Hi, we want our own six-axis industrial robot arm, on its pedestal, for small foundries and machine shops that still deburr and grind castings by hand. It has to carry 30 kg, with the load's centre 100 mm in front of the tool flange, and reach 1400 mm from the first axis to the wrist centre. The first three axes must do 148°/s, the next two 222°/s and the last 148°/s. From the floor up, the customers' jobs need at least 300, 170, 120, 270, 270 and 600° of swing. Repeatability should be ±0.1 mm. We expect to sell 150 a year.

It gets bolted to the floor with M16 anchors in tight cells, so the pedestal, sockets included, has to stand inside 380 mm square. Arm, pedestal and first tool together can weigh 260 kg at most, because these shops have small hoists. The tool face is ISO 9409-1-100-6-M8, and the first tool is a straight air grinder with a 48 mm body, on 6 bar. The control cabinet is a separate job. It gives 220 V three-phase servo supplies and 24 V DC, and it limits acceleration to 1 g with full load. The air is full of grinding dust. If the power fails, the arm must stay where it is. If a joint runs past its end at full speed, no structural part or gearbox should break. The main harness and any battery must be changeable without taking a joint apart.

We're an ordinary machine builder: sawing, turning, milling, grinding, gear cutting, sheet work, welding, printing and painting in house or nearby, and suppliers for castings, forgings, extrusions, mouldings, springs, motors, gearboxes and cable.

**Design reasoning**

**1. What the joints must hold**

With the arm stretched out level, the load's centre is about 662 + √(100² + 912²) = 1579 mm from the shoulder. The payload alone asks 30 × 9.81 × 1.579 = 465 N m there. The arm's own weight brings this to an estimated 1057 N m. The elbow holds about 453 N m, the roll axis and the wrist pitch 101 each. Accelerating at 1 g roughly doubles these.

**2. Dividing the reach**

The shoulder stands 120 mm ahead of axis 1. The lower arm is 662 mm long, and the wrist centre lies 612 mm ahead of the elbow and 100 mm above it: 120 + 662 + √(100² + 612²) = 1402 mm with the arm dead straight. Axis 3 stops about 6° short of that, which leaves 1400.5 mm. A lower arm of 660 mm would miss the reach by 1.5 mm.

Motor 3 and its reducer could sit on the turret and work the elbow through a parallel link. That would take their own (5.6 + 9.3) × 9.81 × 0.662 = 97 N m and the elbow's 453 off drive 2, 550 N m in all, less the link's own weight, and add a link with its bearings in the dust. Drive 2 carries the load without this saving, so both sit on the elbow axis.

**3. Iron below the shoulder, aluminium above it**

Drive 2 gives 1181 N m continuously, 124 more than the load. That equals 19 kg at the elbow. Lower arm, elbow housing and forearm in iron would weigh 2.6 times as much at the same walls and use up more than that, so they are A356. The lower arm is a cored beam about 152 × 119 mm with 10 mm walls. At the drive's peak its plain section sees about 3062 N m / 150 cm³ = 20 MPa. The windows see more and need a strain test. Base and turret don't load the shoulder and are ductile iron.

**4. Six drives**

Torque at the joint is motor torque × ratio × efficiency, limited by the reducer, or at axis 3's peak to what the elbow needs.

| Axis | Motor | Ratio | Rated / peak, N m | Holding load, N m | Motor speed, rpm |
|---|---|---|---|---|---|
| 1 | 2 kW | 137 | 697 / 2092 | – | 3380 |
| 2 | 3 kW | 145.6 | 1181 / 3062 | 1057 | 3590 |
| 3 | 1.5 kW | 129 | 523 / 1400 | 453 | 3180 |
| 4 | 0.75 kW | 81 | 131 / 395 | 101 | 3010 |
| 5 | 0.6 kW | 120 | 155 / 459 | 101 | 4440 |
| 6 | 0.4 kW | 121 | 107 / 217 | – | 2980 |

The motors may turn at 5000 rpm. Axes 1 to 3 have cycloidal reducers, which bear the shocks. Axes 4 to 6 have lighter strain-wave units. Each reducer's own bearing carries its joint; on axis 5 a second bearing in the other prong helps.

Brakes sit in all motors. The shoulder's holds 12 × 145.6 = 1747 N m.

**5. Keeping the middle of axes 1 and 4 open**

A motor on axis 1 would push the harness outside, where it would have to follow 340° of swing. Instead the reducer is hollow, and motor 1 stands beside it, driving through 22 and 82 teeth. The harness twists over about 480 mm. A lead 15 mm off centre then lengthens by only 0.4% at 170°.

Axis 4 is also hollow, with gears of 40 and 65 teeth. Gears are 42CrMo4, hardened and tempered before cutting, so no later quench distorts the teeth. The 0.08 mm of backlash on axis 1 becomes 0.08 / 82 / 36.75 × 1400 = 0.04 mm at the wrist.

**6. A narrow fork and a wrist that folds back**

Motor 5 on its own axis would reach 102 + 132 = 234 mm to one side. Lying 222.5 mm behind the axis and driving by an HTD 5M belt, it stays inside the forearm, and the belt's cover ends at 156 mm. The fork is scooped out above and below for ±150° of swing. Motor 6 lies in the wrist barrel, in line with the flange, which needs no gears through the wrist.

**7. Bolted joints that don't slip**

Fifteen M10 screws on a 98 mm circle hold the lower arm to reducer 2. At 73 N m each gives 36.5 kN, so friction holds 15 × 36.5 × 0.15 × 0.049 = 4.02 kN m against a peak of 3.06. Ten on a 68 mm circle hold 1.86 kN m at the elbow against 1.40. Pilots centre these joints. One diamond pin each sets the angle without fighting the pilot.

**8. Stops that bend first**

On axes 1 and 2 a hardened pin meets a soft S355 dog, which gives way at an estimated 32 kN. At radii of 180 and 138 mm that is about 5700 and 4400 N m, and the reducers bear 5880 and 6125 in an emergency. On axis 3 the pin itself is soft. Bent pieces are drawn or knocked out and renewed.

**9. A pedestal without an outside flange**

An outside flange with room for M16 nuts needs about 50 mm a side, which makes a 300 mm box 400 mm wide. Eight anchors on a 224 mm circle therefore stand inside the box and are tightened from above, before the arm goes on.

**10. Cables and air**

- One harness runs from the rear panel through axis 1 and the lower arm to connectors on the elbow's hatch. Split bushes grip it at the joints, and fabric covers it in the open.
- Each motor lead ends in a small plug, and the plugs pass one after another as the harness is drawn in.
- Four leads pass axis 4 to sockets under the forearm's cable cover.
- Air and tool signals end in the elbow's fitting; the user's hose goes on from there.
- The backup cell has its own lid outside the panel.

**Making 150 a year**

- Sand castings, milled: base, turret, lower arm, elbow housing, gear case, forearm, side covers, wrist body. Cores form the closed hollows. Draft is mostly 1 to 2°, with 2.5 mm of stock on machined faces.
- Turned: tubes, wrist hub, tail cover, twist motor plate, bearing housing, trunnion, pulleys, tool flange and holder, conduit fitting, stop dogs, elbow stop pin. Related seats are cut in one chucking.
- Turned, then hobbed: two gears and two pinions.
- Laser-cut: pedestal plates (welded), panel, sheet covers, brackets (bent), pitch motor plate, bearing cap, pulley flanges.
- Milled from plate: roll motor plate.
- Printed in PA12: two lids and the socket holder.
- Etched and assembled: the battery board.
- Bought: motors, reducers, bearings, seals, belt, buffers, connectors, screws.

**Assembly and service**

1. Weld, grind and paint the pedestal. On site it is anchored before the robot is set on it.
2. Join reducer 1, centre gear and turret; lower them into the base, then bolt the base to the pedestal.
3. Fit motor 1, then reducer 2, motor 2 and the lower arm.
4. Build the elbow and bolt it on.
5. Join gear case, drive 4 and forearm; bolt this group to the elbow.
6. Choose the shim for end play and set the wrist in the fork; fit input shaft, hub and trunnion.
7. Fit motor 5 and tension the belt by its slotted plate.
8. Draw in the cables, fill with grease, set the zeros with gauge pins, and close the covers.

The hatch lifts 120 mm with its leads connected. Changing motor 4 means taking the forearm off as one group.

**Check against the brief**

- Reach: met by calculation. With axis 3 at its end, 5.7° short of straight, it is 120 + √(662² + 620.1² + 2 × 662 × 620.1 × cos 5.7°) = 1400.5 mm.
- 30 kg: met by calculation, with 12% in hand on axis 2; to be tested.
- Speeds: met by ratio, all motors under 5000 rpm; with full load to be tested, because most motors then run above their rated 3000 rpm. At 148°/s motor 2 gives 3000 × 0.85 / 2.583 = 987 N m continuously, less than the worst pose's 1057, so the duty cycle must first be worked out on its torque curve.
- Swing: met, with 340, 190, 135, 300, 300 and 720°; how much of the last the grinder's hose allows is to be tested.
- Repeatability: to be tested.
- Pedestal: met, 300 × 337 mm over the battery lid; the cables' plugs need more room behind. The hold of the anchors, 86 mm apart, is still to be worked out for the peak overturning moment.
- Mass: estimated at 232 kg against 260; to be weighed.
- Tool face and grinder's fit: met, with six M8 on 100 mm, rim 125, recess 63 and pin hole 8, and a 48 mm bore in the holder. Air flow at the grinder: to be tested.
- Supply: met, with 220 V motors and 24 V brakes.
- Dust: gear rooms are sealed; the whole arm is to be tested.
- Power failure: met by calculation, as the brakes of axes 2 to 5 hold 1747, 1032, 203 and 228 N m against 1057, 453, 101 and 101; to be tested.
- Overrun: axes 1 to 3 to be tested, once bearing 4 is settled. The waist's dog stops the arm within 22 mm, which slows the load at about 46 m/s²; 30 × 46 × 0.65 = 897 N m of tilt from the load alone exceeds that bearing's 849. The shoulder's dog slows the load at about 33 m/s², which gives 644 N m; gravity and the forearm's own mass take that past 849 too. The bearing's supplier must give an emergency limit that covers both, or both stops need softer dogs with a longer stroke. Missed on axis 5, which has no hard stops and whose flange would strike the forearm. It must get stops that yield before its strain-wave unit is overloaded, within the 300 − 270 = 30° of swing that the jobs don't need. Still to be worked out are their place between the wrist barrel and the fork, the force at which they bend, from the shock torque that the unit's supplier allows, and whether the barrel's cast wall bears that force. The model lacks these stops. Axes 4 and 6 have no hard stops either and rely on the controller, but they have nothing to strike. The roll reducer's case turns 261 − 30 = 231 mm ahead of axis 3, 2 mm clear of the gear case at 229; the flange turns 178 mm from the wrist centre, 2 mm clear of its reducer's case at 154 + 22 = 176. An overrun there can still tear the leads in axis 4 or the grinder's hose.
- Battery: met. Harness: to be tried on the first arm.

Weak spots:

- Bearing 4 takes 849 N m of tilt and may see 820 at drive 3's peak, which must be lowered if the weighed parts bring more.
- The waist dog leaves only 2 to 3% to its reducer's limit. S355 has only a minimum yield, so its bar needs an upper limit too, and a bend test must fix the 18 mm across its flats.
- An overrun can exceed the friction of the carrier screws, 4020 N m at the shoulder and 1860 at the elbow, so the zero must be checked afterwards.
- Near the forward end of axis 2 the tool can reach the pedestal, which the controller must forbid.
- Reducer ratings and bolt circles need the supplier's confirmation.

design.py (build123d, millimetres) builds the pieces and their assembly, and ends with product, the parts list, where each made piece names the folder of its shop programs. Its other words: bodies: what moves as one, the first standing still; joins: how the copies of a body hold; joints: a tree, each at 0 in the pose drawn; couples: gears, screws, belts and cables; cables: drawn only; order: each copy with the way it comes from, and how far; show: about six seconds of the product at work; stands: false if it is held, hung or bolted down; mounted: what a wall, door or bench holds; yearly: how many are made in a year; spec: the ratings, loads, sizes and flows of such a product; drives: what moves each axis; tools: tool points with their payload; unit: two parts of one bought reducer or screw. Part 1 of 5:

FILE: design.py
"""Six-axis industrial arm, 30 kg at 1400 mm, on its pedestal, with an air grinder on the flange."""

import functools
import math
from bisect import bisect
from itertools import accumulate
from typing import NamedTuple

from build123d import *


# ---------------------------------------------------------------- axes
# Each link has X forward, Y along the pitch axes and Z up when the lower arm stands upright and the forearm level.
BASE_TOP = 444
TURRET_LIFT = 26  # from the base's top to the turret's underside
SHOULDER = (120, 134)  # axis 2, ahead of axis 1 and above the turret's underside
ARM_LENGTH = 662  # axis 3 stops short of straight: 660 would leave only 1398.5 of reach
FOREARM_RISE = 100  # axis 4 above axis 3
FOREARM_LENGTH = 612
FLANGE_FACE = 200  # from the wrist centre
POSE = {1: 0, 2: -31, 3: 38.5, 4: 7, 5: -23, 6: 0}  # on the controller's scales
WRIST_STRAIGHT = -70  # axis 5 swings equally far to both sides of this
RANGE = {1: (-170, 170), 2: (-70, 120), 3: (-75, 60), 4: (-150, 150), 5: (-220, 80), 6: (-360, 360)}
ZERO = {1: 0, 2: 0, 3: 0, 4: 0, 5: WRIST_STRAIGHT, 6: 0}  # where the two zeroing holes of each axis line up

# ---------------------------------------------------------------- shop standards
FIT, WIDE_FIT = 0.04, 0.1  # off the diameter of a spigot that slides into an H7 seat, and into one that is too wide for the boring head
PRESS = 0.03  # off a reamed hole that grips its dowel; as much on one that slides over it
LEAD = 0.8  # lead-in of a milled seat
BREAK = 0.5  # chamfer on turned and dressed edges
STOCK = 2.5  # on the machined faces of castings
DRAFT = 1.5
PLATE = {"1/16": 1.52, "3/32": 2.28, "1/8": 3.04, "3/16": 4.76, "3/8": 9.53, "1/2": 12.7, "5/8": 15.88, "3/4": 19.05}
PITCH = {3: 0.5, 4: 0.7, 5: 0.8, 6: 1, 8: 1.25, 10: 1.5, 12: 1.75, 20: 2.5}
CLEARANCE = {3: 3.4, 4: 4.5, 5: 5.5, 6: 6.6, 8: 9, 10: 11, 12: 13.5}
COUNTERBORE = {4: 8, 5: 10, 6: 11, 8: 15, 10: 22, 12: 20}  # that for M10 takes a washer
WASHER = (20, 2)  # ISO 7089 M10, 300 HV
CAP_HEAD = {3: (5.5, 2.5), 4: (7, 3), 5: (8.5, 4), 6: (10, 5), 8: (13, 6), 10: (16, 8), 12: (18, 10)}  # ISO 4762: head, key
KEYS = {14: (5, 9), 19: (6, 12), 22: (6, 13.5)}  # DIN 6885: width of the key, its back from the axis
KEY_ROOM = 0.3  # over the key's back; its flanks are h9 in a keyway of JS9, and bear
DRILL_POINT = 140
WAYS = {"+X": (1, 0, 0), "-X": (-1, 0, 0), "+Y": (0, 1, 0), "-Y": (0, -1, 0), "+Z": (0, 0, 1), "-Z": (0, 0, -1)}
UPRIGHT = (Align.CENTER, Align.CENTER, Align.MIN)
HANGING = (Align.CENTER, Align.CENTER, Align.MAX)


class Holes(NamedTuple):
    """Holes that start on the face at level, which looks along way. kind: tap, clear, ream or plain; sink: a counterbore that high above the face; fine: a pitch that isn't the coarse one."""
    kind: str
    size: float
    way: str
    level: float
    spots: list
    depth: float
    through: bool = True
    sink: float = 0
    fine: float = 0

    @property
    def pitch(self):
        return self.fine or PITCH[self.size]


class Seat(NamedTuple):
    """A round recess from mouth to floor, open along way. fit: finished to H7, with a lead-in."""
    d: float
    way: str
    mouth: float
    floor: float
    at: tuple = (0, 0)
    fit: bool = True


class Round(NamedTuple):
    """A turned piece along Z from start: (diameter, up to which z) outside and inside; a bore of 0 is solid."""
    start: float
    outside: list
    inside: list


class Gear(NamedTuple):
    teeth: int
    z0: float
    z1: float


class Cycloid(NamedTuple):
    """A two-stage cycloidal reducer: its diameters, the 16 screws of its case, and the places of the carrier's M10 screws and of its dowel."""
    d: float
    pilot: float
    carrier: float
    pcd: float
    screw: int
    spots: list
    dowels: list
    ratio: float


class Stop(NamedTuple):
    """A stop pin, how far it stands out of its casting, and the diameter of the polyurethane sleeve on it."""
    d: float
    length: float
    out: float
    sleeve: float


class Bracket(NamedTuple):
    """A Z of sheet whose eye lies on its Z axis."""
    width: float
    heel: float
    upright: float
    floor: float
    top: float
    across: float


class Circular(NamedTuple):
    """A circular connector: the thread of its socket, the diameters of its flange and of its plug, the plug's length, and its lock nut across flats."""
    thread: int
    flange: float
    d: float
    length: float
    nut: float


class Plug(NamedTuple):
    """A motor's plug: its elbow, the way that its mouth looks, its diameter and the length of its neck."""
    at: tuple
    way: str
    d: float
    neck: float


class Motor(NamedTuple):
    watts: int
    frame: float
    corner: float
    length: float
    pilot: float
    pcd: float
    screw: int
    flange: float
    shaft: int
    shaft_length: float
    grams: int
    power: Plug
    signal: Plug


def ring(pcd, count, start=0.0, at=(0, 0)):
    return [polar(pcd / 2, start + 360 * k / count, at) for k in range(count)]


def polar(r, angle, at=(0, 0)):
    return at[0] + r * math.cos(math.radians(angle)), at[1] + r * math.sin(math.radians(angle))


def corners(u, v, at=(0, 0)):
    return [(at[0] + a * u, at[1] + b * v) for a, b in ((1, -1), (1, 1), (-1, 1), (-1, -1))]


def oblong(u0, u1, v0, v1, r):
    """The four corner discs of a rounded rectangle."""
    return [(u1 - r, v0 + r, r), (u1 - r, v1 - r, r), (u0 + r, v1 - r, r), (u0 + r, v0 + r, r)]


# ---------------------------------------------------------------- bought drives
# AC servos of 3000 rpm (5000 at most) with a 24 V brake and a multi-turn absolute encoder
MOTORS = {
    1: Motor(2000, 100, 30, 160, 95, 115, 8, 10, 19, 45, 6500, Plug((72, 0, -86), "-Y", 22, 30), Plug((62, 0, -146), "-Y", 14, 24)),
    2: Motor(3000, 120, 29, 174, 110, 145, 8, 12, 22, 45, 9900, Plug((166, 0, -72), "+Z", 22, 44), Plug((68, 0, -159), "+Y", 16, 26)),
    3: Motor(1500, 100, 30, 160, 95, 115, 8, 10, 19, 45, 5600, Plug((72, 0, -86), "+Y", 22, 30), Plug((62, 0, -146), "+Y", 14, 24)),
    4: Motor(750, 80, 26, 146, 70, 90, 6, 8, 19, 40, 3100, Plug((46, 0, -82), "+X", 14, 12), Plug((46, 0, -133), "+X", 12, 12)),
    5: Motor(600, 60, 8, 132, 50, 70, 5, 8, 14, 29.5, 2200, Plug((-14, 9, -135), "-Z", 11, 6), Plug((-15, -2, -135), "-Z", 10, 6)),
    6: Motor(400, 60, 8, 120, 50, 70, 5, 8, 14, 29.5, 1700, Plug((6, -12, -123), "-Z", 11, 6), Plug((-6, -12, -123), "-Z", 10, 6)),
}
BRAKE_TORQUE = {1: 8, 2: 12, 3: 8, 4: 2.5, 5: 1.9, 6: 1.3}  # N m; through the gearing, each holds 1.5 times its worst load
MOTOR_SPIGOT = 5
MOTOR_COLLAR = 10  # the shaft's shoulder, from the mounting face
SHAFT_TAP = {14: 5, 19: 6, 22: 6}
O_CORD, O_GROOVE, O_DEPTH = 2, 2.7, 1.55

# Hollow cycloidal reducer of axis 1 (size 120C, whose bearing takes a tilt of 3920 N m); z = 0 is the case's mounting face
R1_D, R1_PILOT, R1_FLANGE, R1_CARRIER, R1_FACE, R1_RATIO = 250, 199, 22, 176, -54, 36.75
R1_SPIGOT, R1_SLEEVE_D, R1_BORE, R1_SEAL_D, R1_PCD, R1_CARRIER_PCD = 10, 92, 57, 112, 233, 142
R1_DROP, R1_SLEEVE_TOP = 48, 24  # its mounting face under the turret's underside, and its input's flange above it
# Cycloidal reducers of axes 2 and 3 (sizes 125N and 80N); their lengths count from the case's mounting face
CYCLOIDS = {2: Cycloid(221, 182, 156, 204, 10, ring(98, 15, 90), ring(134, 1), 145.61), 3: Cycloid(189, 160, 136, 175, 8, ring(68, 10, 90), ring(112, 1), 129)}
# Each carrier is centred by its pilot, and only clocked by its dowel: a diamond pin, relieved toward the pilot, whose two lands let the distance be 0.1 off either way.
# Its shoulder and the floor of the carrier's hole keep it in place
CARRIER_DOWEL, CARRIER_DOWEL_DEPTH = (10, 24), 12.3
DIAMOND_STEP, DIAMOND_PLAY, DIAMOND_LEAD, DIAMOND_RELIEF, DIAMOND_SLANT = 2, 0.02, 1.2, 1.2, 30  # the step from head to shank and the play are on the diameter
RV_SPIGOT, RV_FLANGE, RV_BARREL, RV_FACE = 24, 22, 38, 46
RV_CASE_HOLES = {axis: Holes("clear", c.screw, "+Z", RV_FLANGE, ring(c.pcd, 16, 11.25), RV_FLANGE) for axis, c in CYCLOIDS.items()}
RV_SEAL_D = 42
# Strain-wave units with a crossed-roller bearing: case and its length, ring and its face, the two bolt circles
WAVE = {40: (170, 30, 140, 53, 156, 122), 32: (142, 26, 116, 44, 130, 100), 25: (110, 22, 89, 34, 100, 77)}
WAVE_SIZE, WAVE_RATIO = {4: 40, 5: 32, 6: 25}, {4: 50, 5: 120, 6: 120}
WAVE_CASE_SPOTS = {size: ring(WAVE[size][4], 12, 15) for size in WAVE}
WAVE_RING_SPOTS = {size: ring(WAVE[size][5], count, 180 / count) for size, count in ((40, 12), (32, 12), (25, 8))}
WAVE_CASE_SCREW, WAVE_RING_SCREW = {40: 6, 32: 5, 25: 4}, {40: 6, 32: 5, 25: 5}
# The flexspline's tube, and where its diaphragm ends in the rigid brim: nothing touches it within that diameter
WAVE_SPLINE_D, WAVE_BRIM_D = {40: 100, 32: 79, 25: 60}, {40: 134, 32: 108, 25: 84}
WAVE_CASE_SEAL, WAVE_RING_SEAL = {32: 112, 25: 88}, {40: 130, 32: 84, 25: 64}  # the O-rings in the two faces
WAVE_SPIGOT_D, WAVE_RECESS_D = 144, {32: 84, 25: 64}
HOLLOW_D, HOLLOW_BORE, HOLLOW_SHOULDER_D, HOLLOW_FLANGE_D = 45, 36, 50, 70  # input shaft of the size 40 unit
ROLL_BEARING, SEAL_4 = (HOLLOW_D, 58, 7), (HOLLOW_D, 60, 7)  # a 6809 and a lip seal at each end of that shaft; the front bearing comes with the unit
WAVE_NOSE, WAVE_NOSE_D, WAVE_BEARING = -10, 68, -1  # where the hub of the unit's end cover begins, and its bearing
WAVE_SPIGOT, WAVE_RECESS = 5, 6
BEARING = (60, 78, 10)  # 6812
JOURNAL = BEARING[0] + 0.02  # m5
PULLEY_BEARING, TAIL_BEARING = (20, 42, 12), (15, 28, 7)  # 6004 and 6902, to either side of the wave generator of axis 5
# A wave generator thrusts one way when it drives and the other when it brakes. On axes 4 and 5 each of its two bearings takes one way,
# and a solid shim behind the rear one is chosen at assembly for the end play
SHIM_ROOM, END_PLAY = 1.5, 0.1
STOPS = {1: Stop(25, 70, 18, 37), 2: Stop(25, 100, 23, 49), 3: Stop(20, 100, 30, 45)}
# On axes 1 and 2 the pin is hardened, and meets a dog of soft steel, which bends and is then renewed. It yields at 32 kN and takes a full-speed overrun with 30 kg
# in 22 of stroke: 5700 N m on axis 1 and 4400 on axis 2, within the 5880 and 6125 that their reducers bear in an emergency
DOG_D, DOG_SEATED, DOG_FREE, DOG_FLATS, DOG_TIP, DOG_BOSS_R, KNOCK_OUT_D = 25, 32, 48, 18, 18, 26, 10
DOG = Round(-DOG_SEATED, [(DOG_D - 3, 2 - DOG_SEATED), (DOG_D, DOG_FREE)], [(0, DOG_FREE)])  # its nose stands on the seat's floor, past the reamer's reach
# On axis 3 the pin meets cast lugs, and is itself of soft steel: in an overrun it bends before they yield, and is then drawn and renewed
ELBOW_PIN = Round(STOPS[3].out - STOPS[3].length, [(STOPS[3].d, STOPS[3].out)], [(0, STOPS[3].out)])
ZERO_PIN, WRIST_ZERO_PIN = 8, 6  # gauge pins for axes 1 to 3 and for axes 4 to 6
UNION_THREAD, UNION_PITCH, UNION_SCREWED, UNION_HEAD, UNION_TAIL, HOSE_D = 12, 1, 12, (14, 10), 18, 8  # push-in unions and the tool's socket, M12 x 1
# The spur gears are of steel that is hardened and tempered to 30 HRC before it is cut, so that no quench distorts their teeth: they are hobbed to grade 7, and run in.
# Their flanks see 630 MPa at the most, and bear 750 for life. The shop cannot grind flanks, as case-hardened teeth would need
MODULE, BACKLASH = 2, 0.04  # off each tooth

# The harness: diameter and place in the bundle of each motor's power-and-brake lead and encoder lead; the wrist's lie in the core
# It is made up and tested as a loom, and drawn in from the pedestal: at its far ends each lead has a small plug of its own, and these pass one after another
# With them run an air hose and a signal lead for the tool, as far as the elbow, and a wire that earths the lower arm
LEADS = {("power", 1): (10, polar(15, 70)), ("signal", 1): (6, polar(15, 104)), ("power", 2): (11, polar(15, 0)), ("signal", 2): (6, polar(15, 36)),
         ("power", 3): (10, polar(15, 172)), ("signal", 3): (6, polar(15, 206)), ("power", 4): (7, polar(15, 266)), ("signal", 4): (6, polar(15, 320)),
         ("power", 5): (7, (-4, 4)), ("signal", 5): (6, (4, 4)), ("power", 6): (7, (4, -4)), ("signal", 6): (6, (-4, -4)),
         ("air", 4): (HOSE_D, polar(15, 134)), ("user", 4): (6, polar(15, 236)), ("earth", 2): (3.5, polar(16.5, 293))}
SLEEVE_D = 43  # of fabric, round the bundle wherever it is in the open
# Split rubber bushes grip the harness on both sides of each main joint; a lip snaps behind the wall
BUSH_D, BUSH_HEAD, BUSH_LIP, BUSH_NOSE, BUSH_GRIP = 52, 60, 55, 7, 0.4
BRACKETS = {"pedestal": Bracket(50, -125, -87, 100, 344, 0), "turret": Bracket(36, -96, -58, 60, 116, -8)}  # the first hangs under the base; 480 of harness twist between them
BRACKET_T, BRACKET_BEND, BRACKET_EYE_R, BRACKET_GAP = PLATE["3/16"], 5, 35, 24  # the leads go sideways into the eye, through its gap
BRACKET_HOLES = {name: Holes("clear", 6, "+Z", b.floor + BRACKET_T, [(b.heel + 12, b.across + side * (b.width / 2 - 8)) for side in (-1, 1)], BRACKET_T) for name, b in BRACKETS.items()}
# Each earth wire has a point of its own: a ring lug on bare metal, under a serrated lock washer
LUG_D, LUG_T, LUG_REACH, LUG_BARREL, EARTH_D = 12, 1, 13, (6, 12), 4
LOCK_WASHER = (6.4, 11, 0.7)  # DIN 6798 A, pressed flat
EARTH_STACK, EARTH_STUD = LUG_T + LOCK_WASHER[2], 16

# ---------------------------------------------------------------- pedestal and base
BOX, BOX_WALL = 300, PLATE["3/8"]
BASE_FLANGE, POT_R, POT_SHOULDER, HUB_R, POT_BOTTOM = 30, 137, -74, 104, -BRACKETS["pedestal"].floor  # under the top
WELL_R, WELL_FLOOR, SUMP_R, SUMP_FLOOR = 127, -58, 103, -69  # the room in which the case of reducer 1 turns
BOX_OUTLINE, BASE_OUTLINE = (oblong(-BOX / 2, BOX / 2, -BOX / 2, BOX / 2, r) for r in (4, 6))
RING_T = PLATE["3/4"] - 0.45  # ground flat after welding
BOX_TOP = BASE_TOP - BASE_FLANGE - RING_T
BOX_RING_D = 2 * POT_R
WALL_OUTLINE = oblong(-BOX / 2, BOX / 2 - BOX_WALL, PLATE["5/8"], BOX_TOP, 1)  # each wall butts against the next
ANCHORS = Holes("plain", 18, "+Z", PLATE["5/8"], ring(224, 8, 22.5), PLATE["5/8"])  # M16 floor anchors, drilled and tightened straight down through the ring before the robot is set on
FOOT_HOLE_D = 150
FOOT_EARTH = Holes("tap", 6, "+Z", PLATE["5/8"], [(-83, 83)], 11, False)
BASE_BOLTS = Holes("clear", 12, "+Z", -13, corners(132, 78)[1:] + corners(78, 132)[:2] + corners(78, 132)[3:], BASE_FLANGE - 13, sink=13)  # none under the turret's boss or motor
BASE_DOWELS = Holes("ream", 12.1, "-Z", -BASE_FLANGE, [(-118, 118)], 16, False)  # the stop pin is the second
DOG_R, DOG_ANGLE = 180, 135  # the turret's dog meets the buffer a degree past either limit of axis 1
ZERO_1_R, ZERO_1_ANGLE = 150, 159
# For eyebolts DIN 580, with the sling's third leg to the elbow; in use they take cap screws, whose heads stop the dog and so restrict axis 1
LIFTING_TAPS = Holes("tap", 20, "+Z", 0, [polar(DOG_R, DOG_ANGLE + side * 90) for side in (-1, 1)], BASE_FLANGE)
STOP_1_HOLE = Holes("ream", STOPS[1].d - PRESS, "+Z", 0, [polar(DOG_R, DOG_ANGLE - 180)], BASE_FLANGE)
BASE_ZERO = Holes("ream", ZERO_PIN, "+Z", 0, [polar(ZERO_1_R, ZERO_1_ANGLE + ZERO[1])], 12, False)
BOX_TAPS = Holes("tap", 12, "+Z", RING_T, BASE_BOLTS.spots, RING_T)
BOX_DOWELS = [Holes("ream", 12 - PRESS, "+Z", RING_T, BASE_DOWELS.spots, RING_T), Holes("ream", STOPS[1].d + PRESS, "+Z", RING_T, STOP_1_HOLE.spots, RING_T)]
TUBE_1_D, TUBE_1_BORE = 50, 43
R1_CARRIER_Z = TURRET_LIFT - R1_DROP + R1_FACE
BASE_SEATS = [Seat(R1_CARRIER, "+Z", SUMP_FLOOR, R1_CARRIER_Z), Seat(TUBE_1_D, "+Z", R1_CARRIER_Z, POT_BOTTOM)]
R1_CARRIER_HOLES = Holes("clear", 12, "-Z", POT_BOTTOM, ring(R1_CARRIER_PCD, 9, 20), R1_CARRIER_Z - POT_BOTTOM)
R1_DOWEL = Holes("ream", CARRIER_DOWEL[0] - DIAMOND_STEP - PRESS, "+Z", R1_CARRIER_Z, ring(R1_CARRIER_PCD, 1), CARRIER_DOWEL[1] / 2 + 1, False)
GREASE_OUTLET = Holes("tap", UNION_THREAD, "-Z", POT_BOTTOM, [(-49, 0)], R1_CARRIER_Z - POT_BOTTOM, fine=UNION_PITCH)  # under reducer 1; a hose leads from here to the panel
TUBE_1 = Round(POT_BOTTOM - 8, [(80, POT_BOTTOM), (TUBE_1_D - FIT, 92)], [(TUBE_1_BORE, 92)])
TUBE_SEAL_SEAT = Seat(TUBE_1_D + 2 * O_DEPTH, "-Z", POT_BOTTOM, POT_BOTTOM + 3)  # the tube's flange closes this O-ring's room
TUBE_1_HOLES = Holes("clear", 5, "-Z", TUBE_1.start, ring(68, 4, 45), POT_BOTTOM - TUBE_1.start)
TUBE_1_TAPS = Holes("tap", 5, "-Z", POT_BOTTOM, TUBE_1_HOLES.spots, 12, False)
HANGER_PAD = oblong(70, 126, -29, 29, 8)
HANGER_TAPS = Holes("tap", 6, "-Z", POT_BOTTOM, [(-u, v) for u, v in BRACKET_HOLES["pedestal"].spots], 13, False)
DRAINS = Holes("plain", 6.8, "+Z", WELL_FLOOR, [polar(116, a) for a in (-45, 45)], 40)  # on the side away from the panel
# Two half rings close the well round the turret's neck
WELL_COVER_R, WELL_COVER_GAP, WELL_COVER_TURNS = (109, 141), 0.5, (-45, 135)
WELL_COVER_HOLES = Holes("clear", 4, "+Z", PLATE["3/32"], [polar(134.5, a) for a in (34, 72, 110)], PLATE["3/32"])
WELL_COVER_TAPS = Holes("tap", 4, "+Z", 0, [polar(math.hypot(u, v), math.degrees(math.atan2(v, u)) + turn_) for turn_ in WELL_COVER_TURNS for u, v in WELL_COVER_HOLES.spots], 11, False)

# Connector panel in the rear wall; its own X runs across the wall and its Z into the box. Unscrewed, it goes in edgewise through its window and lifts out with the robot
PANEL_Z, PANEL_W, PANEL_H, PANEL_RIM = 215, 200, 240, 16
PANEL_HOLES = Holes("clear", 5, "-Z", 0, corners(92, 112) + [(92, 0), (-92, 0)], PLATE["1/8"])
PANEL_WINDOW = oblong(PANEL_RIM - PANEL_W / 2, PANEL_W / 2 - PANEL_RIM, PANEL_Z + PANEL_RIM - PANEL_H / 2, PANEL_Z - PANEL_RIM + PANEL_H / 2, 12)
PANEL_TAPS = Holes("tap", 5, "-Z", 0, [(u, PANEL_Z + v) for u, v in PANEL_HOLES.spots], BOX_WALL)
SOCKET_LENGTH = {"24B": 140}  # heavy-duty connectors; cut-out and screws follow from the flange's length
SOCKET_CUT, SOCKET_SCREWS = {size: ((length - 32) / 2, 17.5) for size, length in SOCKET_LENGTH.items()}, {size: ((length - 10) / 2, 16) for size, length in SOCKET_LENGTH.items()}
SOCKET_LEVELS, SOCKET_DEPTH, SOCKET_HEIGHT = (68, 8), 18, 29
PANEL_OUTLINE = oblong(-PANEL_W / 2, PANEL_W / 2, -PANEL_H / 2, PANEL_H / 2, 8)
SOCKET_CUTS = [oblong(-u, u, level - v, level + v, 2) for u, v in [SOCKET_CUT["24B"]] for level in SOCKET_LEVELS]
SOCKET_HOLES = Holes("clear", 4, "+Z", PLATE["1/8"], [s for v in SOCKET_LEVELS for s in corners(*SOCKET_SCREWS["24B"], (0, v))], PLATE["1/8"])
BOARD_SIZE, BOARD_R, BOARD_T, BOARD_AT, STANDOFF = (72, 46), 2, 1.6, (-36, -62), 12
BOARD_IN, BOARD_OUT, PLUG_PITCH = (27, 0), (-8, 17), 2.5  # JST XH plugs to the battery and to the encoders
BOARD_HOLES = Holes("plain", 3.2, "+Z", BOARD_T, corners(32, 19), BOARD_T)
STANDOFF_HOLES = Holes("plain", 4.2, "+Z", PLATE["1/8"], corners(32, 19, BOARD_AT), PLATE["1/8"])
BATTERY_AT, CRADLE_SIZE, CELL = (44, -68), (31, 62, 24), (26.2, 50)  # one cell of size C (R14), on the outside, under a lid of its own
BATTERY_HOLES = Holes("clear", 4, "+Z", PLATE["1/8"], [(BATTERY_AT[0] + u, BATTERY_AT[1]) for u in (-22, 22)], PLATE["1/8"])
BATTERY_NIPPLE = (8, 9)  # guards the holder's leads where they pass the panel
NIPPLE_HOLE = Holes("plain", BATTERY_NIPPLE[0] + 0.5, "+Z", PLATE["1/8"], [BATTERY_AT], PLATE["1/8"])
BATTERY_LID, BATTERY_LID_WALL = (58, 66, 31), 2.5  # inside
BATTERY_LID_HOLES = Holes("clear", 4, "+Z", 5, [(-37, 0), (37, 0)], 5)
BATTERY_LID_TAPS = Holes("tap", 4, "-Z", 0, [(BATTERY_AT[0] + u, BATTERY_AT[1]) for u, _ in BATTERY_LID_HOLES.spots], PLATE["1/8"])
PANEL_UNIONS = Holes("tap", UNION_THREAD, "-Z", 0, [(-45, -26), (-70, -26)], PLATE["1/8"], fine=UNION_PITCH)  # air in, and old grease out of reducer 1
EARTH_HOLES = Holes("plain", 6, "+Z", PLATE["1/8"], [(x, -26) for x in (70, 48, 26)], PLATE["1/8"])  # clinch studs for the earth wires of supply, pedestal and lower arm

# ---------------------------------------------------------------- turret; z = 0 is its underside
CENTRE_GEAR, PINION_1 = Gear(82, 22, 40), Gear(22, 21, 41)
MOTOR_1_ANGLE, MOTOR_1_FACE, DECK, CEILING = 120, 58, 63.5, 43
MOTOR_1_AT = polar(MODULE * (CENTRE_GEAR.teeth + PINION_1.teeth) / 2, MOTOR_1_ANGLE)
BOSS_R, BOSS_BACK_R, R2_SEAT, MOTOR_2_FACE, WEB_FACE = 111, 94, -106, -56, -100
TURRET_PARTING, BOSS_BACK = -80, MOTOR_2_FACE - 2
NECK_R, FOOT_T = 107, 18  # the neck goes down into the base, where its foot is screwed to reducer 1
TURRET_PLAN = [(0, 0, 114), (104, TURRET_PARTING, 14), (0, 0, 114), (*polar(46, MOTOR_1_ANGLE - 45, MOTOR_1_AT), 22), (*polar(46, MOTOR_1_ANGLE + 45, MOTOR_1_AT), 22)]
DOG_1_FACE, DOG_2_FACE, ZERO_LUG, DOG_BOSS_FLOOR = DOG_FREE + 2 - TURRET_LIFT, -86, 22, 6  # where the dogs leave their bosses
BUFFER_2_R, BUFFER_2_ANGLE, OVERRUN = 138, 90, {2: 16, 3: 21}  # dogs and lugs meet the buffers about 2 degrees past the software limits
TURRET_LUGS = [BUFFER_2_ANGLE - limit - math.copysign(OVERRUN[2], limit) for limit in RANGE[2]]
DOG_SEATS = [Seat(DOG_D - PRESS, "-Z", DOG_1_FACE, DOG_1_FACE + DOG_SEATED, polar(DOG_R, DOG_ANGLE)),
             *(Seat(DOG_D - PRESS, "-Y", DOG_2_FACE, DOG_2_FACE + DOG_SEATED, polar(BUFFER_2_R, angle, SHOULDER)) for angle in TURRET_LUGS)]
DOG_REAMED, DOG_ROUGHED = [seat._replace(floor=seat.floor - 1) for seat in DOG_SEATS], [seat._replace(d=seat.d - 0.5, fit=False) for seat in DOG_SEATS]
KNOCK_OUTS = [Holes("plain", KNOCK_OUT_D, seat.way, seat.floor, [seat.at], DOG_BOSS_FLOOR) for seat in DOG_SEATS]
ZERO_2_R, ZERO_2_ANGLE = 124, 125
TURRET_ZEROS = [Holes("ream", ZERO_PIN, "+Z", ZERO_LUG, [polar(ZERO_1_R, ZERO_1_ANGLE)], ZERO_LUG),
                Holes("ream", ZERO_PIN, "+Y", BOSS_BACK, [polar(ZERO_2_R, ZERO_2_ANGLE, SHOULDER)], BOSS_BACK - WEB_FACE)]
R1_CASE_HOLES = Holes("clear", 10, "-Z", -R1_FLANGE, ring(R1_PCD, 14), R1_FLANGE)
R1_CASE_TAPS = Holes("tap", 10, "-Z", -R1_DROP, R1_CASE_HOLES.spots, FOOT_T)
SEAL_1 = (TUBE_1_D, 65, 7)
WAIST_SEATS = [Seat(R1_PILOT, "-Z", -R1_DROP, R1_SPIGOT + 1 - R1_DROP), Seat(BEARING[1], "-Z", CEILING, CEILING + BEARING[2] + 1), Seat(SEAL_1[1], "-Z", CEILING + BEARING[2] + 1, CEILING + BEARING[2] + 1 + SEAL_1[2])]  # the bearing floats
SEAL_COLLAR_R, SEAL_COLLAR_TOP = 40, 66  # over the seal's shoulder
# The face for motor 1 follows its square flange, 19 clear of the seal's seat, and runs out at the deck's edge, so that it drains
MOTOR_1_PAD = [(*polar(v, MOTOR_1_ANGLE + 90, polar(u, MOTOR_1_ANGLE, MOTOR_1_AT)), r) for u, v, r in oblong(-52, 56, -52, 52, 11)]
MOTOR_1_SEATS = [Seat(MOTORS[1].pilot, "+Z", MOTOR_1_FACE, 52, MOTOR_1_AT), Seat(56, "+Z", 52, 9, MOTOR_1_AT, False)]
MOTOR_1_TAPS = [Holes("tap", 8, "+Z", MOTOR_1_FACE, [polar(MOTORS[1].pcd / 2, MOTOR_1_ANGLE + side * angle, MOTOR_1_AT) for side in (1, -1)], MOTOR_1_FACE - CEILING, through)
                for angle, through in ((45, False), (135, True))]
BRACKET_SEAT = Seat(62, "+Z", DECK + 1, BRACKETS["turret"].floor, (-75, BRACKETS["turret"].across), False)
BRACKET_TAPS = Holes("tap", 6, "+Z", BRACKET_SEAT.floor, BRACKET_HOLES["turret"].spots, 11, False)
GREASE_1 = Holes("tap", 8, "+Z", 59, [(42, 58), (-40, -38)], 59 - CEILING, sink=6)  # inlet and vent
SHOULDER_SEATS = [Seat(CYCLOIDS[2].d + 3, "-Y", R2_SEAT - STOCK - 1, R2_SEAT, SHOULDER, False), Seat(CYCLOIDS[2].pilot, "-Y", R2_SEAT, -80, SHOULDER), Seat(MOTORS[2].pilot, "+Y", MOTOR_2_FACE, -80, SHOULDER)]
R2_CASE_TAPS = Holes("tap", CYCLOIDS[2].screw, "-Y", R2_SEAT, [(SHOULDER[0] + u, SHOULDER[1] + v) for u, v in RV_CASE_HOLES[2].spots], 16, False)
MOTOR_2_TAPS = Holes("tap", 8, "+Y", MOTOR_2_FACE, ring(MOTORS[2].pcd, 4, 45, SHOULDER), 16, False)
GREASE_2 = Holes("tap", 10, "-Y", -80, [polar(68, a, SHOULDER) for a in (0, 180)], 24)
MOTOR_2_PAD = oblong(SHOULDER[0] - 83, SHOULDER[0] + 83, SHOULDER[1] - 63, SHOULDER[1] + 63, 47)

CENTRE_GEAR_BLANK = Round(CENTRE_GEAR.z0, [(MODULE * (CENTRE_GEAR.teeth + 2), CENTRE_GEAR.z1), (65, CEILING), (JOURNAL, CEILING + BEARING[2])], [(R1_SLEEVE_D, R1_SLEEVE_TOP), (53, CEILING + BEARING[2])])
CENTRE_GEAR_HOLES = Holes("clear", 5, "+Z", 34, ring(78, 6), 34 - R1_SLEEVE_TOP, sink=6)
PINION_1_BLANK = Round(11, [(36, PINION_1.z0), (MODULE * (PINION_1.teeth + 2), MOTOR_1_FACE - MOTOR_COLLAR - 7), (30, MOTOR_1_FACE - MOTOR_COLLAR)], [(MOTORS[1].shaft, MOTOR_1_FACE - MOTOR_COLLAR)])
PINION_1_TAP = Holes("tap", 5, "-X", -18, [(0, 16.5)], 9.5)

# ---------------------------------------------------------------- lower arm; the origin is on axis 2
ARM_PLANE = Plane((0, 0, 0), x_dir=(0, 0, 1), z_dir=(0, -1, 0))  # rows: along the arm, across it, outward
ARM_PARTING, ARM_WALL, ARM_FULL = 160, 10, (4.5, 6)
ARM_ROWS = [(s, -half, half, inner, outer, ARM_FULL, ARM_PARTING) for s, half, inner, outer in (
    (-100, 100, 143, 238), (30, 98, 143, 244), (70, 91, 143, 252), (130, 80, 143, 260), (200, 76, 143, 263), (440, 76, 143, 262),
    (520, 75, 141, 252), (590, 73, 136, 235), (630, 72, 133, 224), (ARM_LENGTH + 72, 72, 132, 217))]
ARM_HOLLOW = (96, 548)
ARM_FACET = [(30, 117), (140, 103), (290, 101), (440, 101), (520, 95), (590, 86), (640, 88)]  # a flat at 45 degrees along both outer edges: along the arm, and out from the middle of its parting
ARM_FACE, ARM_BOSS_R, ARM_FLOOR, ARM_POCKET_R = -141, 102, -182, 61
R3_SEAT, ELBOW_BOSS_R, ELBOW_FACE, ELBOW_FLOOR, ELBOW_POCKET_R = -66, 79, -107, -161, 45
ARM_END = (0, ARM_LENGTH)
ARM_SEATS = [Seat(CYCLOIDS[2].pilot + 4, "+Y", ARM_FACE, -147, fit=False), Seat(CYCLOIDS[2].carrier, "+Y", -147, R2_SEAT - RV_FACE), Seat(CYCLOIDS[3].carrier, "+Y", ELBOW_FACE, R3_SEAT - RV_FACE, ARM_END)]
R2_CARRIER_HOLES, R3_CARRIER_HOLES = (Holes("clear", 10, "-Y", floor + 13, [(u, v + seat.at[1]) for u, v in CYCLOIDS[axis].spots], seat.floor - floor - 13, sink=17)
                                      for axis, seat, floor in ((2, ARM_SEATS[1], ARM_FLOOR), (3, ARM_SEATS[2], ELBOW_FLOOR)))
ARM_DOWELS = [R1_DOWEL._replace(way="+Y", level=seat.floor, spots=[(u, v + seat.at[1]) for u, v in CYCLOIDS[axis].dowels]) for axis, seat in ((2, ARM_SEATS[1]), (3, ARM_SEATS[2]))]
GREASE_WELL_R, GREASE_WEB = 18, 22  # the grease leaves each reducer through its middle
ARM_GREASE = [Holes("tap", 10, "-Y", floor, [at], GREASE_WEB) for floor, at in ((ARM_FLOOR, (0, 0)), (ELBOW_FLOOR, ARM_END))]
ARM_WAY = -18  # the harness runs behind the middle of the arm
ARM_WINDOWS = [Seat(BUSH_D, "+Y", ARM_FACE + 2, ARM_FACE - ARM_WALL - 6, (ARM_WAY, s)) for s in (215, 445)]
BUFFER_3_R, BUFFER_3_ANGLE = 120, -86
STOP_2_HOLE, STOP_3_HOLE = (Holes("ream", STOPS[axis].d - PRESS, "+Y", level, [spot], STOPS[axis].length - STOPS[axis].out + 1, False)
                            for axis, level, spot in ((2, ARM_FACE, polar(BUFFER_2_R, BUFFER_2_ANGLE)), (3, -102, polar(BUFFER_3_R, BUFFER_3_ANGLE, ARM_END))))
STOP_3_ROOM = Seat(40, "+Y", STOP_3_HOLE.level, STOP_3_HOLE.level - 30, STOP_3_HOLE.spots[0], False)  # the pin bends in here, under its sleeve
ZERO_3_R, ZERO_3_ANGLE = 112, -110
ARM_ZEROS = [Holes("ream", ZERO_PIN, "+Y", level, [spot], 14, False)
             for level, spot in ((ARM_FACE, polar(ZERO_2_R, ZERO_2_ANGLE + ZERO[2])), (STOP_3_HOLE.level, polar(ZERO_3_R, ZERO_3_ANGLE - ZERO[3], ARM_END)))]
STOP_BOSS_R = 28
STOP_BOSSES = [(STOP_2_HOLE.level, [(*STOP_2_HOLE.spots[0], STOP_BOSS_R)]), (STOP_3_HOLE.level, [(*STOP_3_HOLE.spots[0], STOP_BOSS_R), (*ARM_ZEROS[1].spots[0], 11)])]
# A hand hole between the two windows, through which the harness is led round its bend
HAND_HOLE_AT, HAND_HOLE_FACE = (ARM_WAY, 330), ARM_WINDOWS[0].mouth
HAND_HOLE, ARM_COVER = ([(u, v, r) for u, v in corners(half_u - r, half_v - r, HAND_HOLE_AT)] for half_u, half_v, r in ((28, 50, 20), (40, 62, 10)))
ARM_COVER_HOLES = Holes("clear", 5, "-Z", 0, corners(32, 54, HAND_HOLE_AT), PLATE["1/8"])
ARM_COVER_TAPS = Holes("tap", 5, "+Y", HAND_HOLE_FACE, ARM_COVER_HOLES.spots, 9, False)
ARM_EARTH_SEAT = Seat(36, "+Y", ARM_FACE, ARM_FACE - 4, (42, ARM_WINDOWS[0].at[1]), False)  # bare of paint
ARM_EARTH = Holes("tap", 6, "+Y", ARM_EARTH_SEAT.floor, [ARM_EARTH_SEAT.at], ARM_WALL)
ARM_PADS, ARM_PAD_FACE = [oblong(-36, 36, 512, 538, 8), oblong(-36, 36, 84, 112, 8)], -273  # the user drills these for hose clamps

# ---------------------------------------------------------------- elbow; the origin is on axis 3
SIDE_PLANE = Plane((0, 0, 0), x_dir=(1, 0, 0), z_dir=(0, -1, 0))  # rows: along the forearm, height, width
ELBOW_FRONT, ELBOW_WALL, BARREL_R = 152, 7, 98
ELBOW_ROWS = [(-36, 58, 258, -71, 71, 3.5, 0), (30, 58, 262, -73, 73, 3.5, 0), (58, 57, 263, -74, 74, 3.5, 0), (104, 8, 261, -73, 73, 3.5, 0), (146, 16, 257, -69, 69, 3.2, 0)]
ELBOW_BACK = (40, "flat")
AXIS_4 = (0, FOREARM_RISE)
GEAR_4, PINION_4 = Gear(65, 167, 180), Gear(40, 167, 180)
MOTOR_4_AT = (0, FOREARM_RISE + MODULE * (GEAR_4.teeth + PINION_4.teeth) / 2)
CASE_R, CASE_EAR_R = 83, 10
CASE_SPOTS = [(60, 30), (62, 168), (42, 250), (-42, 250), (-62, 168), (-60, 30)]
CASE_DRUM, CASE_EARS = (*AXIS_4, CASE_R), [(*spot, CASE_EAR_R) for spot in CASE_SPOTS]
CASE_OUTLINE = [CASE_DRUM, CASE_EARS[0], CASE_DRUM, *CASE_EARS[1:3], (*MOTOR_4_AT, 57), *CASE_EARS[3:5], CASE_DRUM, CASE_EARS[5]]
CASE_DOWEL_SPOTS = [(52, 205), (-52, 205)]
ELBOW_MOUTH = [(*AXIS_4, 49), (29, 234, 14), (-29, 234, 14)]
BELLY = [(136, 10, 10), (136, 60, 10)]
ELBOW_LUGS, ELBOW_LUG_FACE = [polar(BUFFER_3_R - 3, BUFFER_3_ANGLE + limit + math.copysign(OVERRUN[3], limit)) for limit in RANGE[3]], STOP_3_HOLE.level + 3
ELBOW_ZERO = Holes("ream", ZERO_PIN, "+Y", 0, [polar(ZERO_3_R, ZERO_3_ANGLE)], 60)
# A second harness bracket grips the bundle behind motor 3
EYE_R, EYE_ANGLE = 166, 225
EYE_AT, EYE_FACE = polar(EYE_R, EYE_ANGLE), BRACKETS["turret"].top - BRACKETS["turret"].floor
EYE_TAPS = Holes("tap", 6, "+Y", 0, [polar(v, EYE_ANGLE - 90, polar(u, EYE_ANGLE, EYE_AT)) for u, v in BRACKET_HOLES["turret"].spots], 13, False)
EYE_SEAT = Seat(54, "+Y", STOCK, 0, polar(BRACKETS["turret"].across, EYE_ANGLE - 90, polar(86, EYE_ANGLE)), False)
FITTING_AT, FITTING_FACE, FITTING_BORE = (48, 162), -74, 44
HATCH_FACE, HATCH_OUTLINE, HATCH_WINDOW = 75, oblong(4, 112, 58, 204, 16), oblong(18, 98, 72, 189, 12)
# The harness ends in a small plug for each lead, and in a union for the air. The sockets stand in the hatch from behind, each under a lock nut
CIRCULARS = {"power": Circular(17, 22, 21, 40, 20), "signal": Circular(12, 16, 15, 36, 15)}
CIRCULAR_PITCH, CIRCULAR_NECK, CIRCULAR_BACK, CIRCULAR_NUT, CIRCULAR_MATED = 1, 17, 14, 3, 9
HATCH_COLUMNS, HATCH_ROWS = (40, 76), (94, 118, 142, 166)
HATCH_SPOT = {name: (HATCH_COLUMNS[column], HATCH_ROWS[row]) for name, column, row in (
    (("power", 4), 1, 0), (("signal", 4), 0, 0), (("air", 4), 1, 1), (("user", 4), 0, 1), (("power", 5), 0, 2), (("signal", 5), 0, 3), (("power", 6), 1, 3), (("signal", 6), 1, 2))}
CIRCULAR_OF = {name: "power" if name[0] == "power" else "signal" for name in HATCH_SPOT if name[0] != "air"}
EYE_PAD = (oblong(78, 104, -22, 22, 10), 272)
LIFTING_EYE = Holes("tap", 12, "+Z", EYE_PAD[1], [(91, 0)], 24)  # for an eyebolt DIN 580; plugged in use
ELBOW_SEATS = [Seat(CYCLOIDS[3].d + 6, "-Y", FITTING_FACE - STOCK, R3_SEAT, fit=False), Seat(CYCLOIDS[3].pilot, "-Y", R3_SEAT, -40), Seat(FITTING_BORE, "-Y", FITTING_FACE, -60, FITTING_AT)]
MOTOR_3_PAD_BOX = (-76, 54, -76, 53)
MOTOR_3_PAD = oblong(*MOTOR_3_PAD_BOX, 12)
MOTOR_3_SEAT = Seat(MOTORS[3].pilot, "+Y", 0, -40)
R3_CASE_TAPS = Holes("tap", CYCLOIDS[3].screw, "-Y", R3_SEAT, RV_CASE_HOLES[3].spots, 20, False)
MOTOR_3_TAPS = Holes("tap", 8, "+Y", 0, ring(MOTORS[3].pcd, 4, 45), 18, False)
GREASE_3 = Holes("tap", 10, "+Y", 0, [polar(66, a) for a in (180, 270)], 40)
FITTING_TAPS = Holes("tap", 5, "-Y", FITTING_FACE, ring(70, 4, 45, FITTING_AT), 12)
HATCH_SPOTS = corners(45, 64, (58, 131))
HATCH_TAPS = Holes("tap", 5, "+Y", HATCH_FACE, HATCH_SPOTS, 10, False)
HATCH_HOLES = Holes("clear", 5, "-Z", 0, HATCH_SPOTS, PLATE["1/8"])
HATCH_SOCKET_HOLES = [Holes("plain", c.thread + 0.3, "+Z", PLATE["1/8"], [HATCH_SPOT[name] for name, of in CIRCULAR_OF.items() if of == kind], PLATE["1/8"]) for kind, c in CIRCULARS.items()]
HATCH_UNION = Holes("tap", UNION_THREAD, "-Z", 0, [HATCH_SPOT["air", 4]], PLATE["1/8"], fine=UNION_PITCH)
CASE_TAPS = Holes("tap", 6, "+X", ELBOW_FRONT, CASE_SPOTS, 16, False)
ELBOW_DOWELS = Holes("ream", 6 + PRESS, "+X", ELBOW_FRONT, CASE_DOWEL_SPOTS, 10, False)
FITTING = Round(-8, [(FITTING_BORE - 0.1, 0), (90, 12), (50, 34), (44, 62)], [(36, 38), (0, 48), (36, 62)])  # a wall in its mouth closes the elbow
FITTING_OUTLETS = Holes("tap", UNION_THREAD, "+Z", FITTING.inside[1][1], [(-9, 0), (9, 0)], FITTING.inside[1][1] - FITTING.inside[0][1], fine=UNION_PITCH)  # air and signals for the tool
FITTING_HOLES = Holes("clear", 5, "+Z", 6, ring(70, 4, 45), 6, sink=6)

CASE_REAR, CASE_FLANGE, CASE_FRONT, CASE_FLOOR, R4_SEAT, NOSE_FRONT, NOSE_R = ELBOW_FRONT + PLATE["1/2"], 178, 229, 196, 208, 206, 53
R4_FACE, GEAR_ROOM_R = R4_SEAT + WAVE[40][3], 75
CASE_SEATS = [Seat(WAVE[40][2], "+X", CASE_FRONT, R4_SEAT, AXIS_4), Seat(HOLLOW_FLANGE_D + 6, "+X", R4_SEAT, CASE_FLOOR, AXIS_4, False)]
CASE_FLOOR_SEAT = Seat(138, "-X", CASE_FLOOR - STOCK, CASE_FLOOR, AXIS_4, False)
CASE_HOLES = Holes("clear", 6, "+X", CASE_FLANGE - 2, CASE_SPOTS, CASE_FLANGE - 2 - CASE_REAR, sink=40)
CASE_DOWELS = Holes("ream", 6 - PRESS, "-X", CASE_REAR, CASE_DOWEL_SPOTS, 9, False)
R4_RING_HOLES = Holes("clear", WAVE_RING_SCREW[40], "-X", CASE_FLOOR, [(u, v + FOREARM_RISE) for u, v in WAVE_RING_SPOTS[40]], R4_SEAT - CASE_FLOOR)
GREASE_4 = Holes("tap", 8, "+X", NOSE_FRONT - 2, [(0, MOTOR_4_AT[1] + 8)], NOSE_FRONT - 2 - CASE_FLOOR, sink=2)
GREASE_4_OUTLET = Holes("tap", 8, "-Z", FOREARM_RISE - CASE_R, [(187, 0)], 9)  # at the far end of the gear room
PLATE_4_TAPS = Holes("tap", 4, "-X", CASE_REAR, [(-54, 184), (54, 184)], 9, False)  # hold the motor plate on the gear case while the forearm is off
CASE_ZERO = Holes("ream", WRIST_ZERO_PIN, "+Y", CASE_R, [(215, FOREARM_RISE)], 9, False)
# The motor plate's own X runs across the elbow, its Y up and its Z forward
PLATE_4_SEATS = [Seat(MOTORS[4].pilot, "-Z", 0, PLATE["1/2"], MOTOR_4_AT), Seat(66, "-Z", 0, PLATE["1/2"], AXIS_4)]
# A housing in the plate holds the seal and the rear bearing of the input shaft, beside the gear; a shim backs that bearing's outer ring
HOUSING_REAR, ROLL_BEARING_START, ROLL_SHIM = -8, 3, (52.5, 57.5, SHIM_ROOM - END_PLAY)
ROLL_BEARING_END = ROLL_BEARING_START + ROLL_BEARING[2]
HOUSING_4 = Round(HOUSING_REAR, [(92, 0), (PLATE_4_SEATS[1].d - FIT, 12)], [(SEAL_4[1], HOUSING_REAR + SEAL_4[2]), (52, ROLL_BEARING_START - SHIM_ROOM), (ROLL_BEARING[1], 12)])
HOUSING_4_HOLES = Holes("clear", 4, "-Z", HOUSING_REAR + 4.5, ring(78, 4, 45), -HOUSING_REAR - 4.5, sink=4.5)
TUBE_4 = Round(HOUSING_REAR - 5, [(84, HOUSING_REAR), (HOLLOW_BORE - 2, R4_FACE - WAVE_NOSE - ELBOW_FRONT)], [(28, R4_FACE - WAVE_NOSE - ELBOW_FRONT)])
TUBE_4_HOLES = Holes("clear", 4, "-Z", TUBE_4.start, ring(74, 4), 5)
TUBE_4_TAPS = Holes("tap", 4, "-Z", HOUSING_REAR, TUBE_4_HOLES.spots, -HOUSING_REAR)
PLATE_4_HOLES = [Holes("clear", 6, "-Z", 0, CASE_SPOTS, PLATE["1/2"]), Holes("ream", 6 + PRESS, "-Z", 0, CASE_DOWEL_SPOTS, PLATE["1/2"]),
                 Holes("tap", 6, "-Z", 0, ring(MOTORS[4].pcd, 4, 45, MOTOR_4_AT), PLATE["1/2"]), Holes("tap", 4, "-Z", 0, [(u, v + FOREARM_RISE) for u, v in HOUSING_4_HOLES.spots], 8.5, False),
                 Holes("clear", 4, "-Z", 4.5, PLATE_4_TAPS.spots, PLATE["1/2"] - 4.5, sink=4.5)]
GEAR_4_BLANK = Round(GEAR_4.z0, [(MODULE * (GEAR_4.teeth + 2), GEAR_4.z1), (72, 182)], [(HOLLOW_SHOULDER_D, 182)])
GEAR_4_HOLES = Holes("clear", 4, "-Z", GEAR_4.z0 + 5, ring(61, 6), 10, sink=5)

PINION_4_BLANK = Round(ELBOW_FRONT + MOTOR_COLLAR, [(30, PINION_4.z0), (MODULE * (PINION_4.teeth + 2), PINION_4.z1), (36, 192)], [(MOTORS[4].shaft, 192)])
PINION_4_TAP = Holes("tap", 5, "-X", -18, [(0, 186)], 9.5)

# ---------------------------------------------------------------- forearm; the origin is the wrist centre
FOREARM_REAR = R4_FACE - FOREARM_LENGTH
# By side: -1 is the prong of the belt and of reducer 5, and 1 that of the cables
FORK_WALL, FORK_GAP, FORK_FLOOR, FORK_RIM = 7, {-1: 91, 1: 81}, {-1: 102, 1: 94}, {-1: 118, 1: 108}
FORK = {-1: [(0, 0, 87), (-206, 0, 68)], 1: [(0, 0, 74), (-182, 0, 57)]}  # the rims
FORK_DRAFT = {-1: 1.1, 1: 3.5}
COLLAR_R, COLLAR_FRONT, COLLAR_BORE = WAVE[40][0] / 2, -329, 104
NECK_ROWS = [(x, -high, high, -far, near, n, 0) for x, high, far, near, n in (
    (-342, 61, 61, 61, 2), (-322, 61.5, 61.5, 61.5, 2), (-284, 71, 69, 76, 2.1), (-244, 74, 72, 95, 2.5), (-190, 74, 84, 99, 2.9), (-130, 68, 88, 98, 3))]
SCOOP_R, SCOOP_REACH, SCOOP_END, SCOOP_NOSE, SWING_R = 66, 230, 12, -142, 83
MOTOR_5_AT, MOTOR_5_SHIFT = (-222.5, 0), 2
MOTOR_5_WINDOW = oblong(MOTOR_5_AT[0] - 34, MOTOR_5_AT[0] + 33, -33, 33, 10)
# All six leads of the wrist pass one window, under the cable cover, where a split bush grips them; their plugs pass its bore
NECK_BUSH_SEAT, PLUG_BUSH_T, CABLE_WINDOW_D = Seat(42, "+Y", FORK_FLOOR[1] + STOCK, 74, (-207, 0)), 12, 37
CABLE_WINDOW = [(*NECK_BUSH_SEAT.at, CABLE_WINDOW_D / 2)]
COVER_INSET, COVER_WALL = 10.5, 5
FORK_RECESS, FORK_RECESS_FLOOR = {side: oblong(-162, -93, -half, half, 14) for side, half in ((-1, 50), (1, 39))}, 74
FORK_FIXING = [Holes("tap", 8, way, side * FORK_RECESS_FLOOR, [(-112, -26), (-112, 26)], 22) for way, side in (("-Y", -1), ("+Y", 1))]  # hold the casting on the mill, then plugged
# Motors 5 and 6 come with leads, which plug into four sockets in a holder under the cable cover; those of motor 6 lie from there in a loop round axis 5
BLOCK_SEAT, BLOCK_EAR, BLOCK_X, BLOCK_HALF, BLOCK_STEM = Seat(30, "+Y", 98, 95, (-173, 0), False), 4, -144, 5, 7
BLOCK_LEADS_Y, BLOCK_LEADS_Z = 119, {("power", 5): 33, ("signal", 5): 16, ("power", 6): -16, ("signal", 6): -33}
WRIST_SOCKET, WRIST_PLUG, LOOP_R, LOOP_Y = (14, 28), (14, 32), 47, {"power": 113, "signal": 121}
BLOCK_TAPS = Holes("tap", 4, "+Y", BLOCK_SEAT.floor, [(BLOCK_SEAT.at[0] + u, 0) for u in (-5, 5)], 8, False)
BLOCK_HOLES = Holes("clear", 4, "+Y", BLOCK_SEAT.floor + BLOCK_EAR, BLOCK_TAPS.spots, BLOCK_EAR)
COVER_DEPTH, COVER_EDGE = {-1: 38, 1: 27}, {-1: 26, 1: 17}
COVER_SCREW_X, COVER_SEAT = (-156, -56), 10
NECK_SEAT = Seat(WAVE_SPIGOT_D, "-X", FOREARM_REAR, FOREARM_REAR + WAVE_SPIGOT + 1)
ZERO_5_R = 60
FOREARM_ZEROS = [Holes("ream", WRIST_ZERO_PIN, "+Y", COLLAR_R, [(FOREARM_REAR + 11, 0)], 12, False), Holes("ream", WRIST_ZERO_PIN, "+Y", 97, [(ZERO_5_R, 0)], 97 - FORK_GAP[1])]
R4_CASE_TAPS = Holes("tap", WAVE_CASE_SCREW[40], "-X", FOREARM_REAR, WAVE_CASE_SPOTS[40], 14, False)
HUB_D, HUB_FLANGE_D = 110, 134
PLATE_5_OUTLINE = [(-179, -38, 7), (-179, 38, 7), (-227, 19, 27.5), (-227, -19, 27.5)]
PLATE_5_PAD = [(-179, -36, 10.5), (-179, 36, 10.5), (-210, 0, 54.5)]
PLATE_5_SPOTS = [(-181, -24), (-181, 24), (-211, 39), (-211, -39)]
PLATE_5_HOLES = Holes("clear", 4, "+Z", PLATE["1/8"], PLATE_5_SPOTS, PLATE["1/8"])
PLATE_5_SLOTS = [[(u + shift, v, CLEARANCE[4] / 2) for shift in (MOTOR_5_SHIFT, -MOTOR_5_SHIFT)] for u, v in PLATE_5_SPOTS]  # tension the belt
PLATE_5_PILOT = Holes("plain", MOTORS[5].pilot, "+Z", PLATE["1/8"], [MOTOR_5_AT], PLATE["1/8"])
MOTOR_5_HOLES = Holes("clear", 5, "+Z", PLATE["1/8"], ring(MOTORS[5].pcd, 4, 45, MOTOR_5_AT), PLATE["1/8"])
BELT_SEATS = [Seat(HUB_FLANGE_D + 1, "-Y", -FORK_RIM[-1], -FORK_FLOOR[-1], fit=False), Seat(HUB_D, "-Y", -FORK_FLOOR[-1], -FORK_GAP[-1])]
HUB_TAPS = Holes("tap", 5, "-Y", -FORK_FLOOR[-1], ring(121, 12), FORK_FLOOR[-1] - FORK_GAP[-1])
PLATE_5_TAPS = Holes("tap", 4, "-Y", -FORK_FLOOR[-1], PLATE_5_SPOTS, 9, False)
TRUNNION_FACE, TRUNNION_SHOULDER, TRUNNION_ROOT, TRUNNION_SPIGOT = FORK_FLOOR[1] + 1, 83, 70, 34
TRUNNION_SEATS = [Seat(108, "+Y", FORK_RIM[1], FORK_FLOOR[1], fit=False), Seat(BEARING[1], "+Y", FORK_FLOOR[1], FORK_GAP[1])]  # the support bearing floats, 1 short of its cap
CAP_TAPS = Holes("tap", 5, "+Y", FORK_FLOOR[1], ring(92, 4, 45), FORK_FLOOR[1] - FORK_GAP[1])
CAP_D, CAP_BORE = 106, 73
CAP_HOLES = Holes("clear", 5, "+Z", PLATE["1/8"], CAP_TAPS.spots, PLATE["1/8"])

# ---------------------------------------------------------------- wrist; X runs from the wrist centre to the tool
WRIST_R, WRIST_HALF, WRIST_BARREL_R, WRIST_FRONT, MOTOR_6_FACE = 66, {side: gap - 3 for side, gap in FORK_GAP.items()}, 62, 158, 144
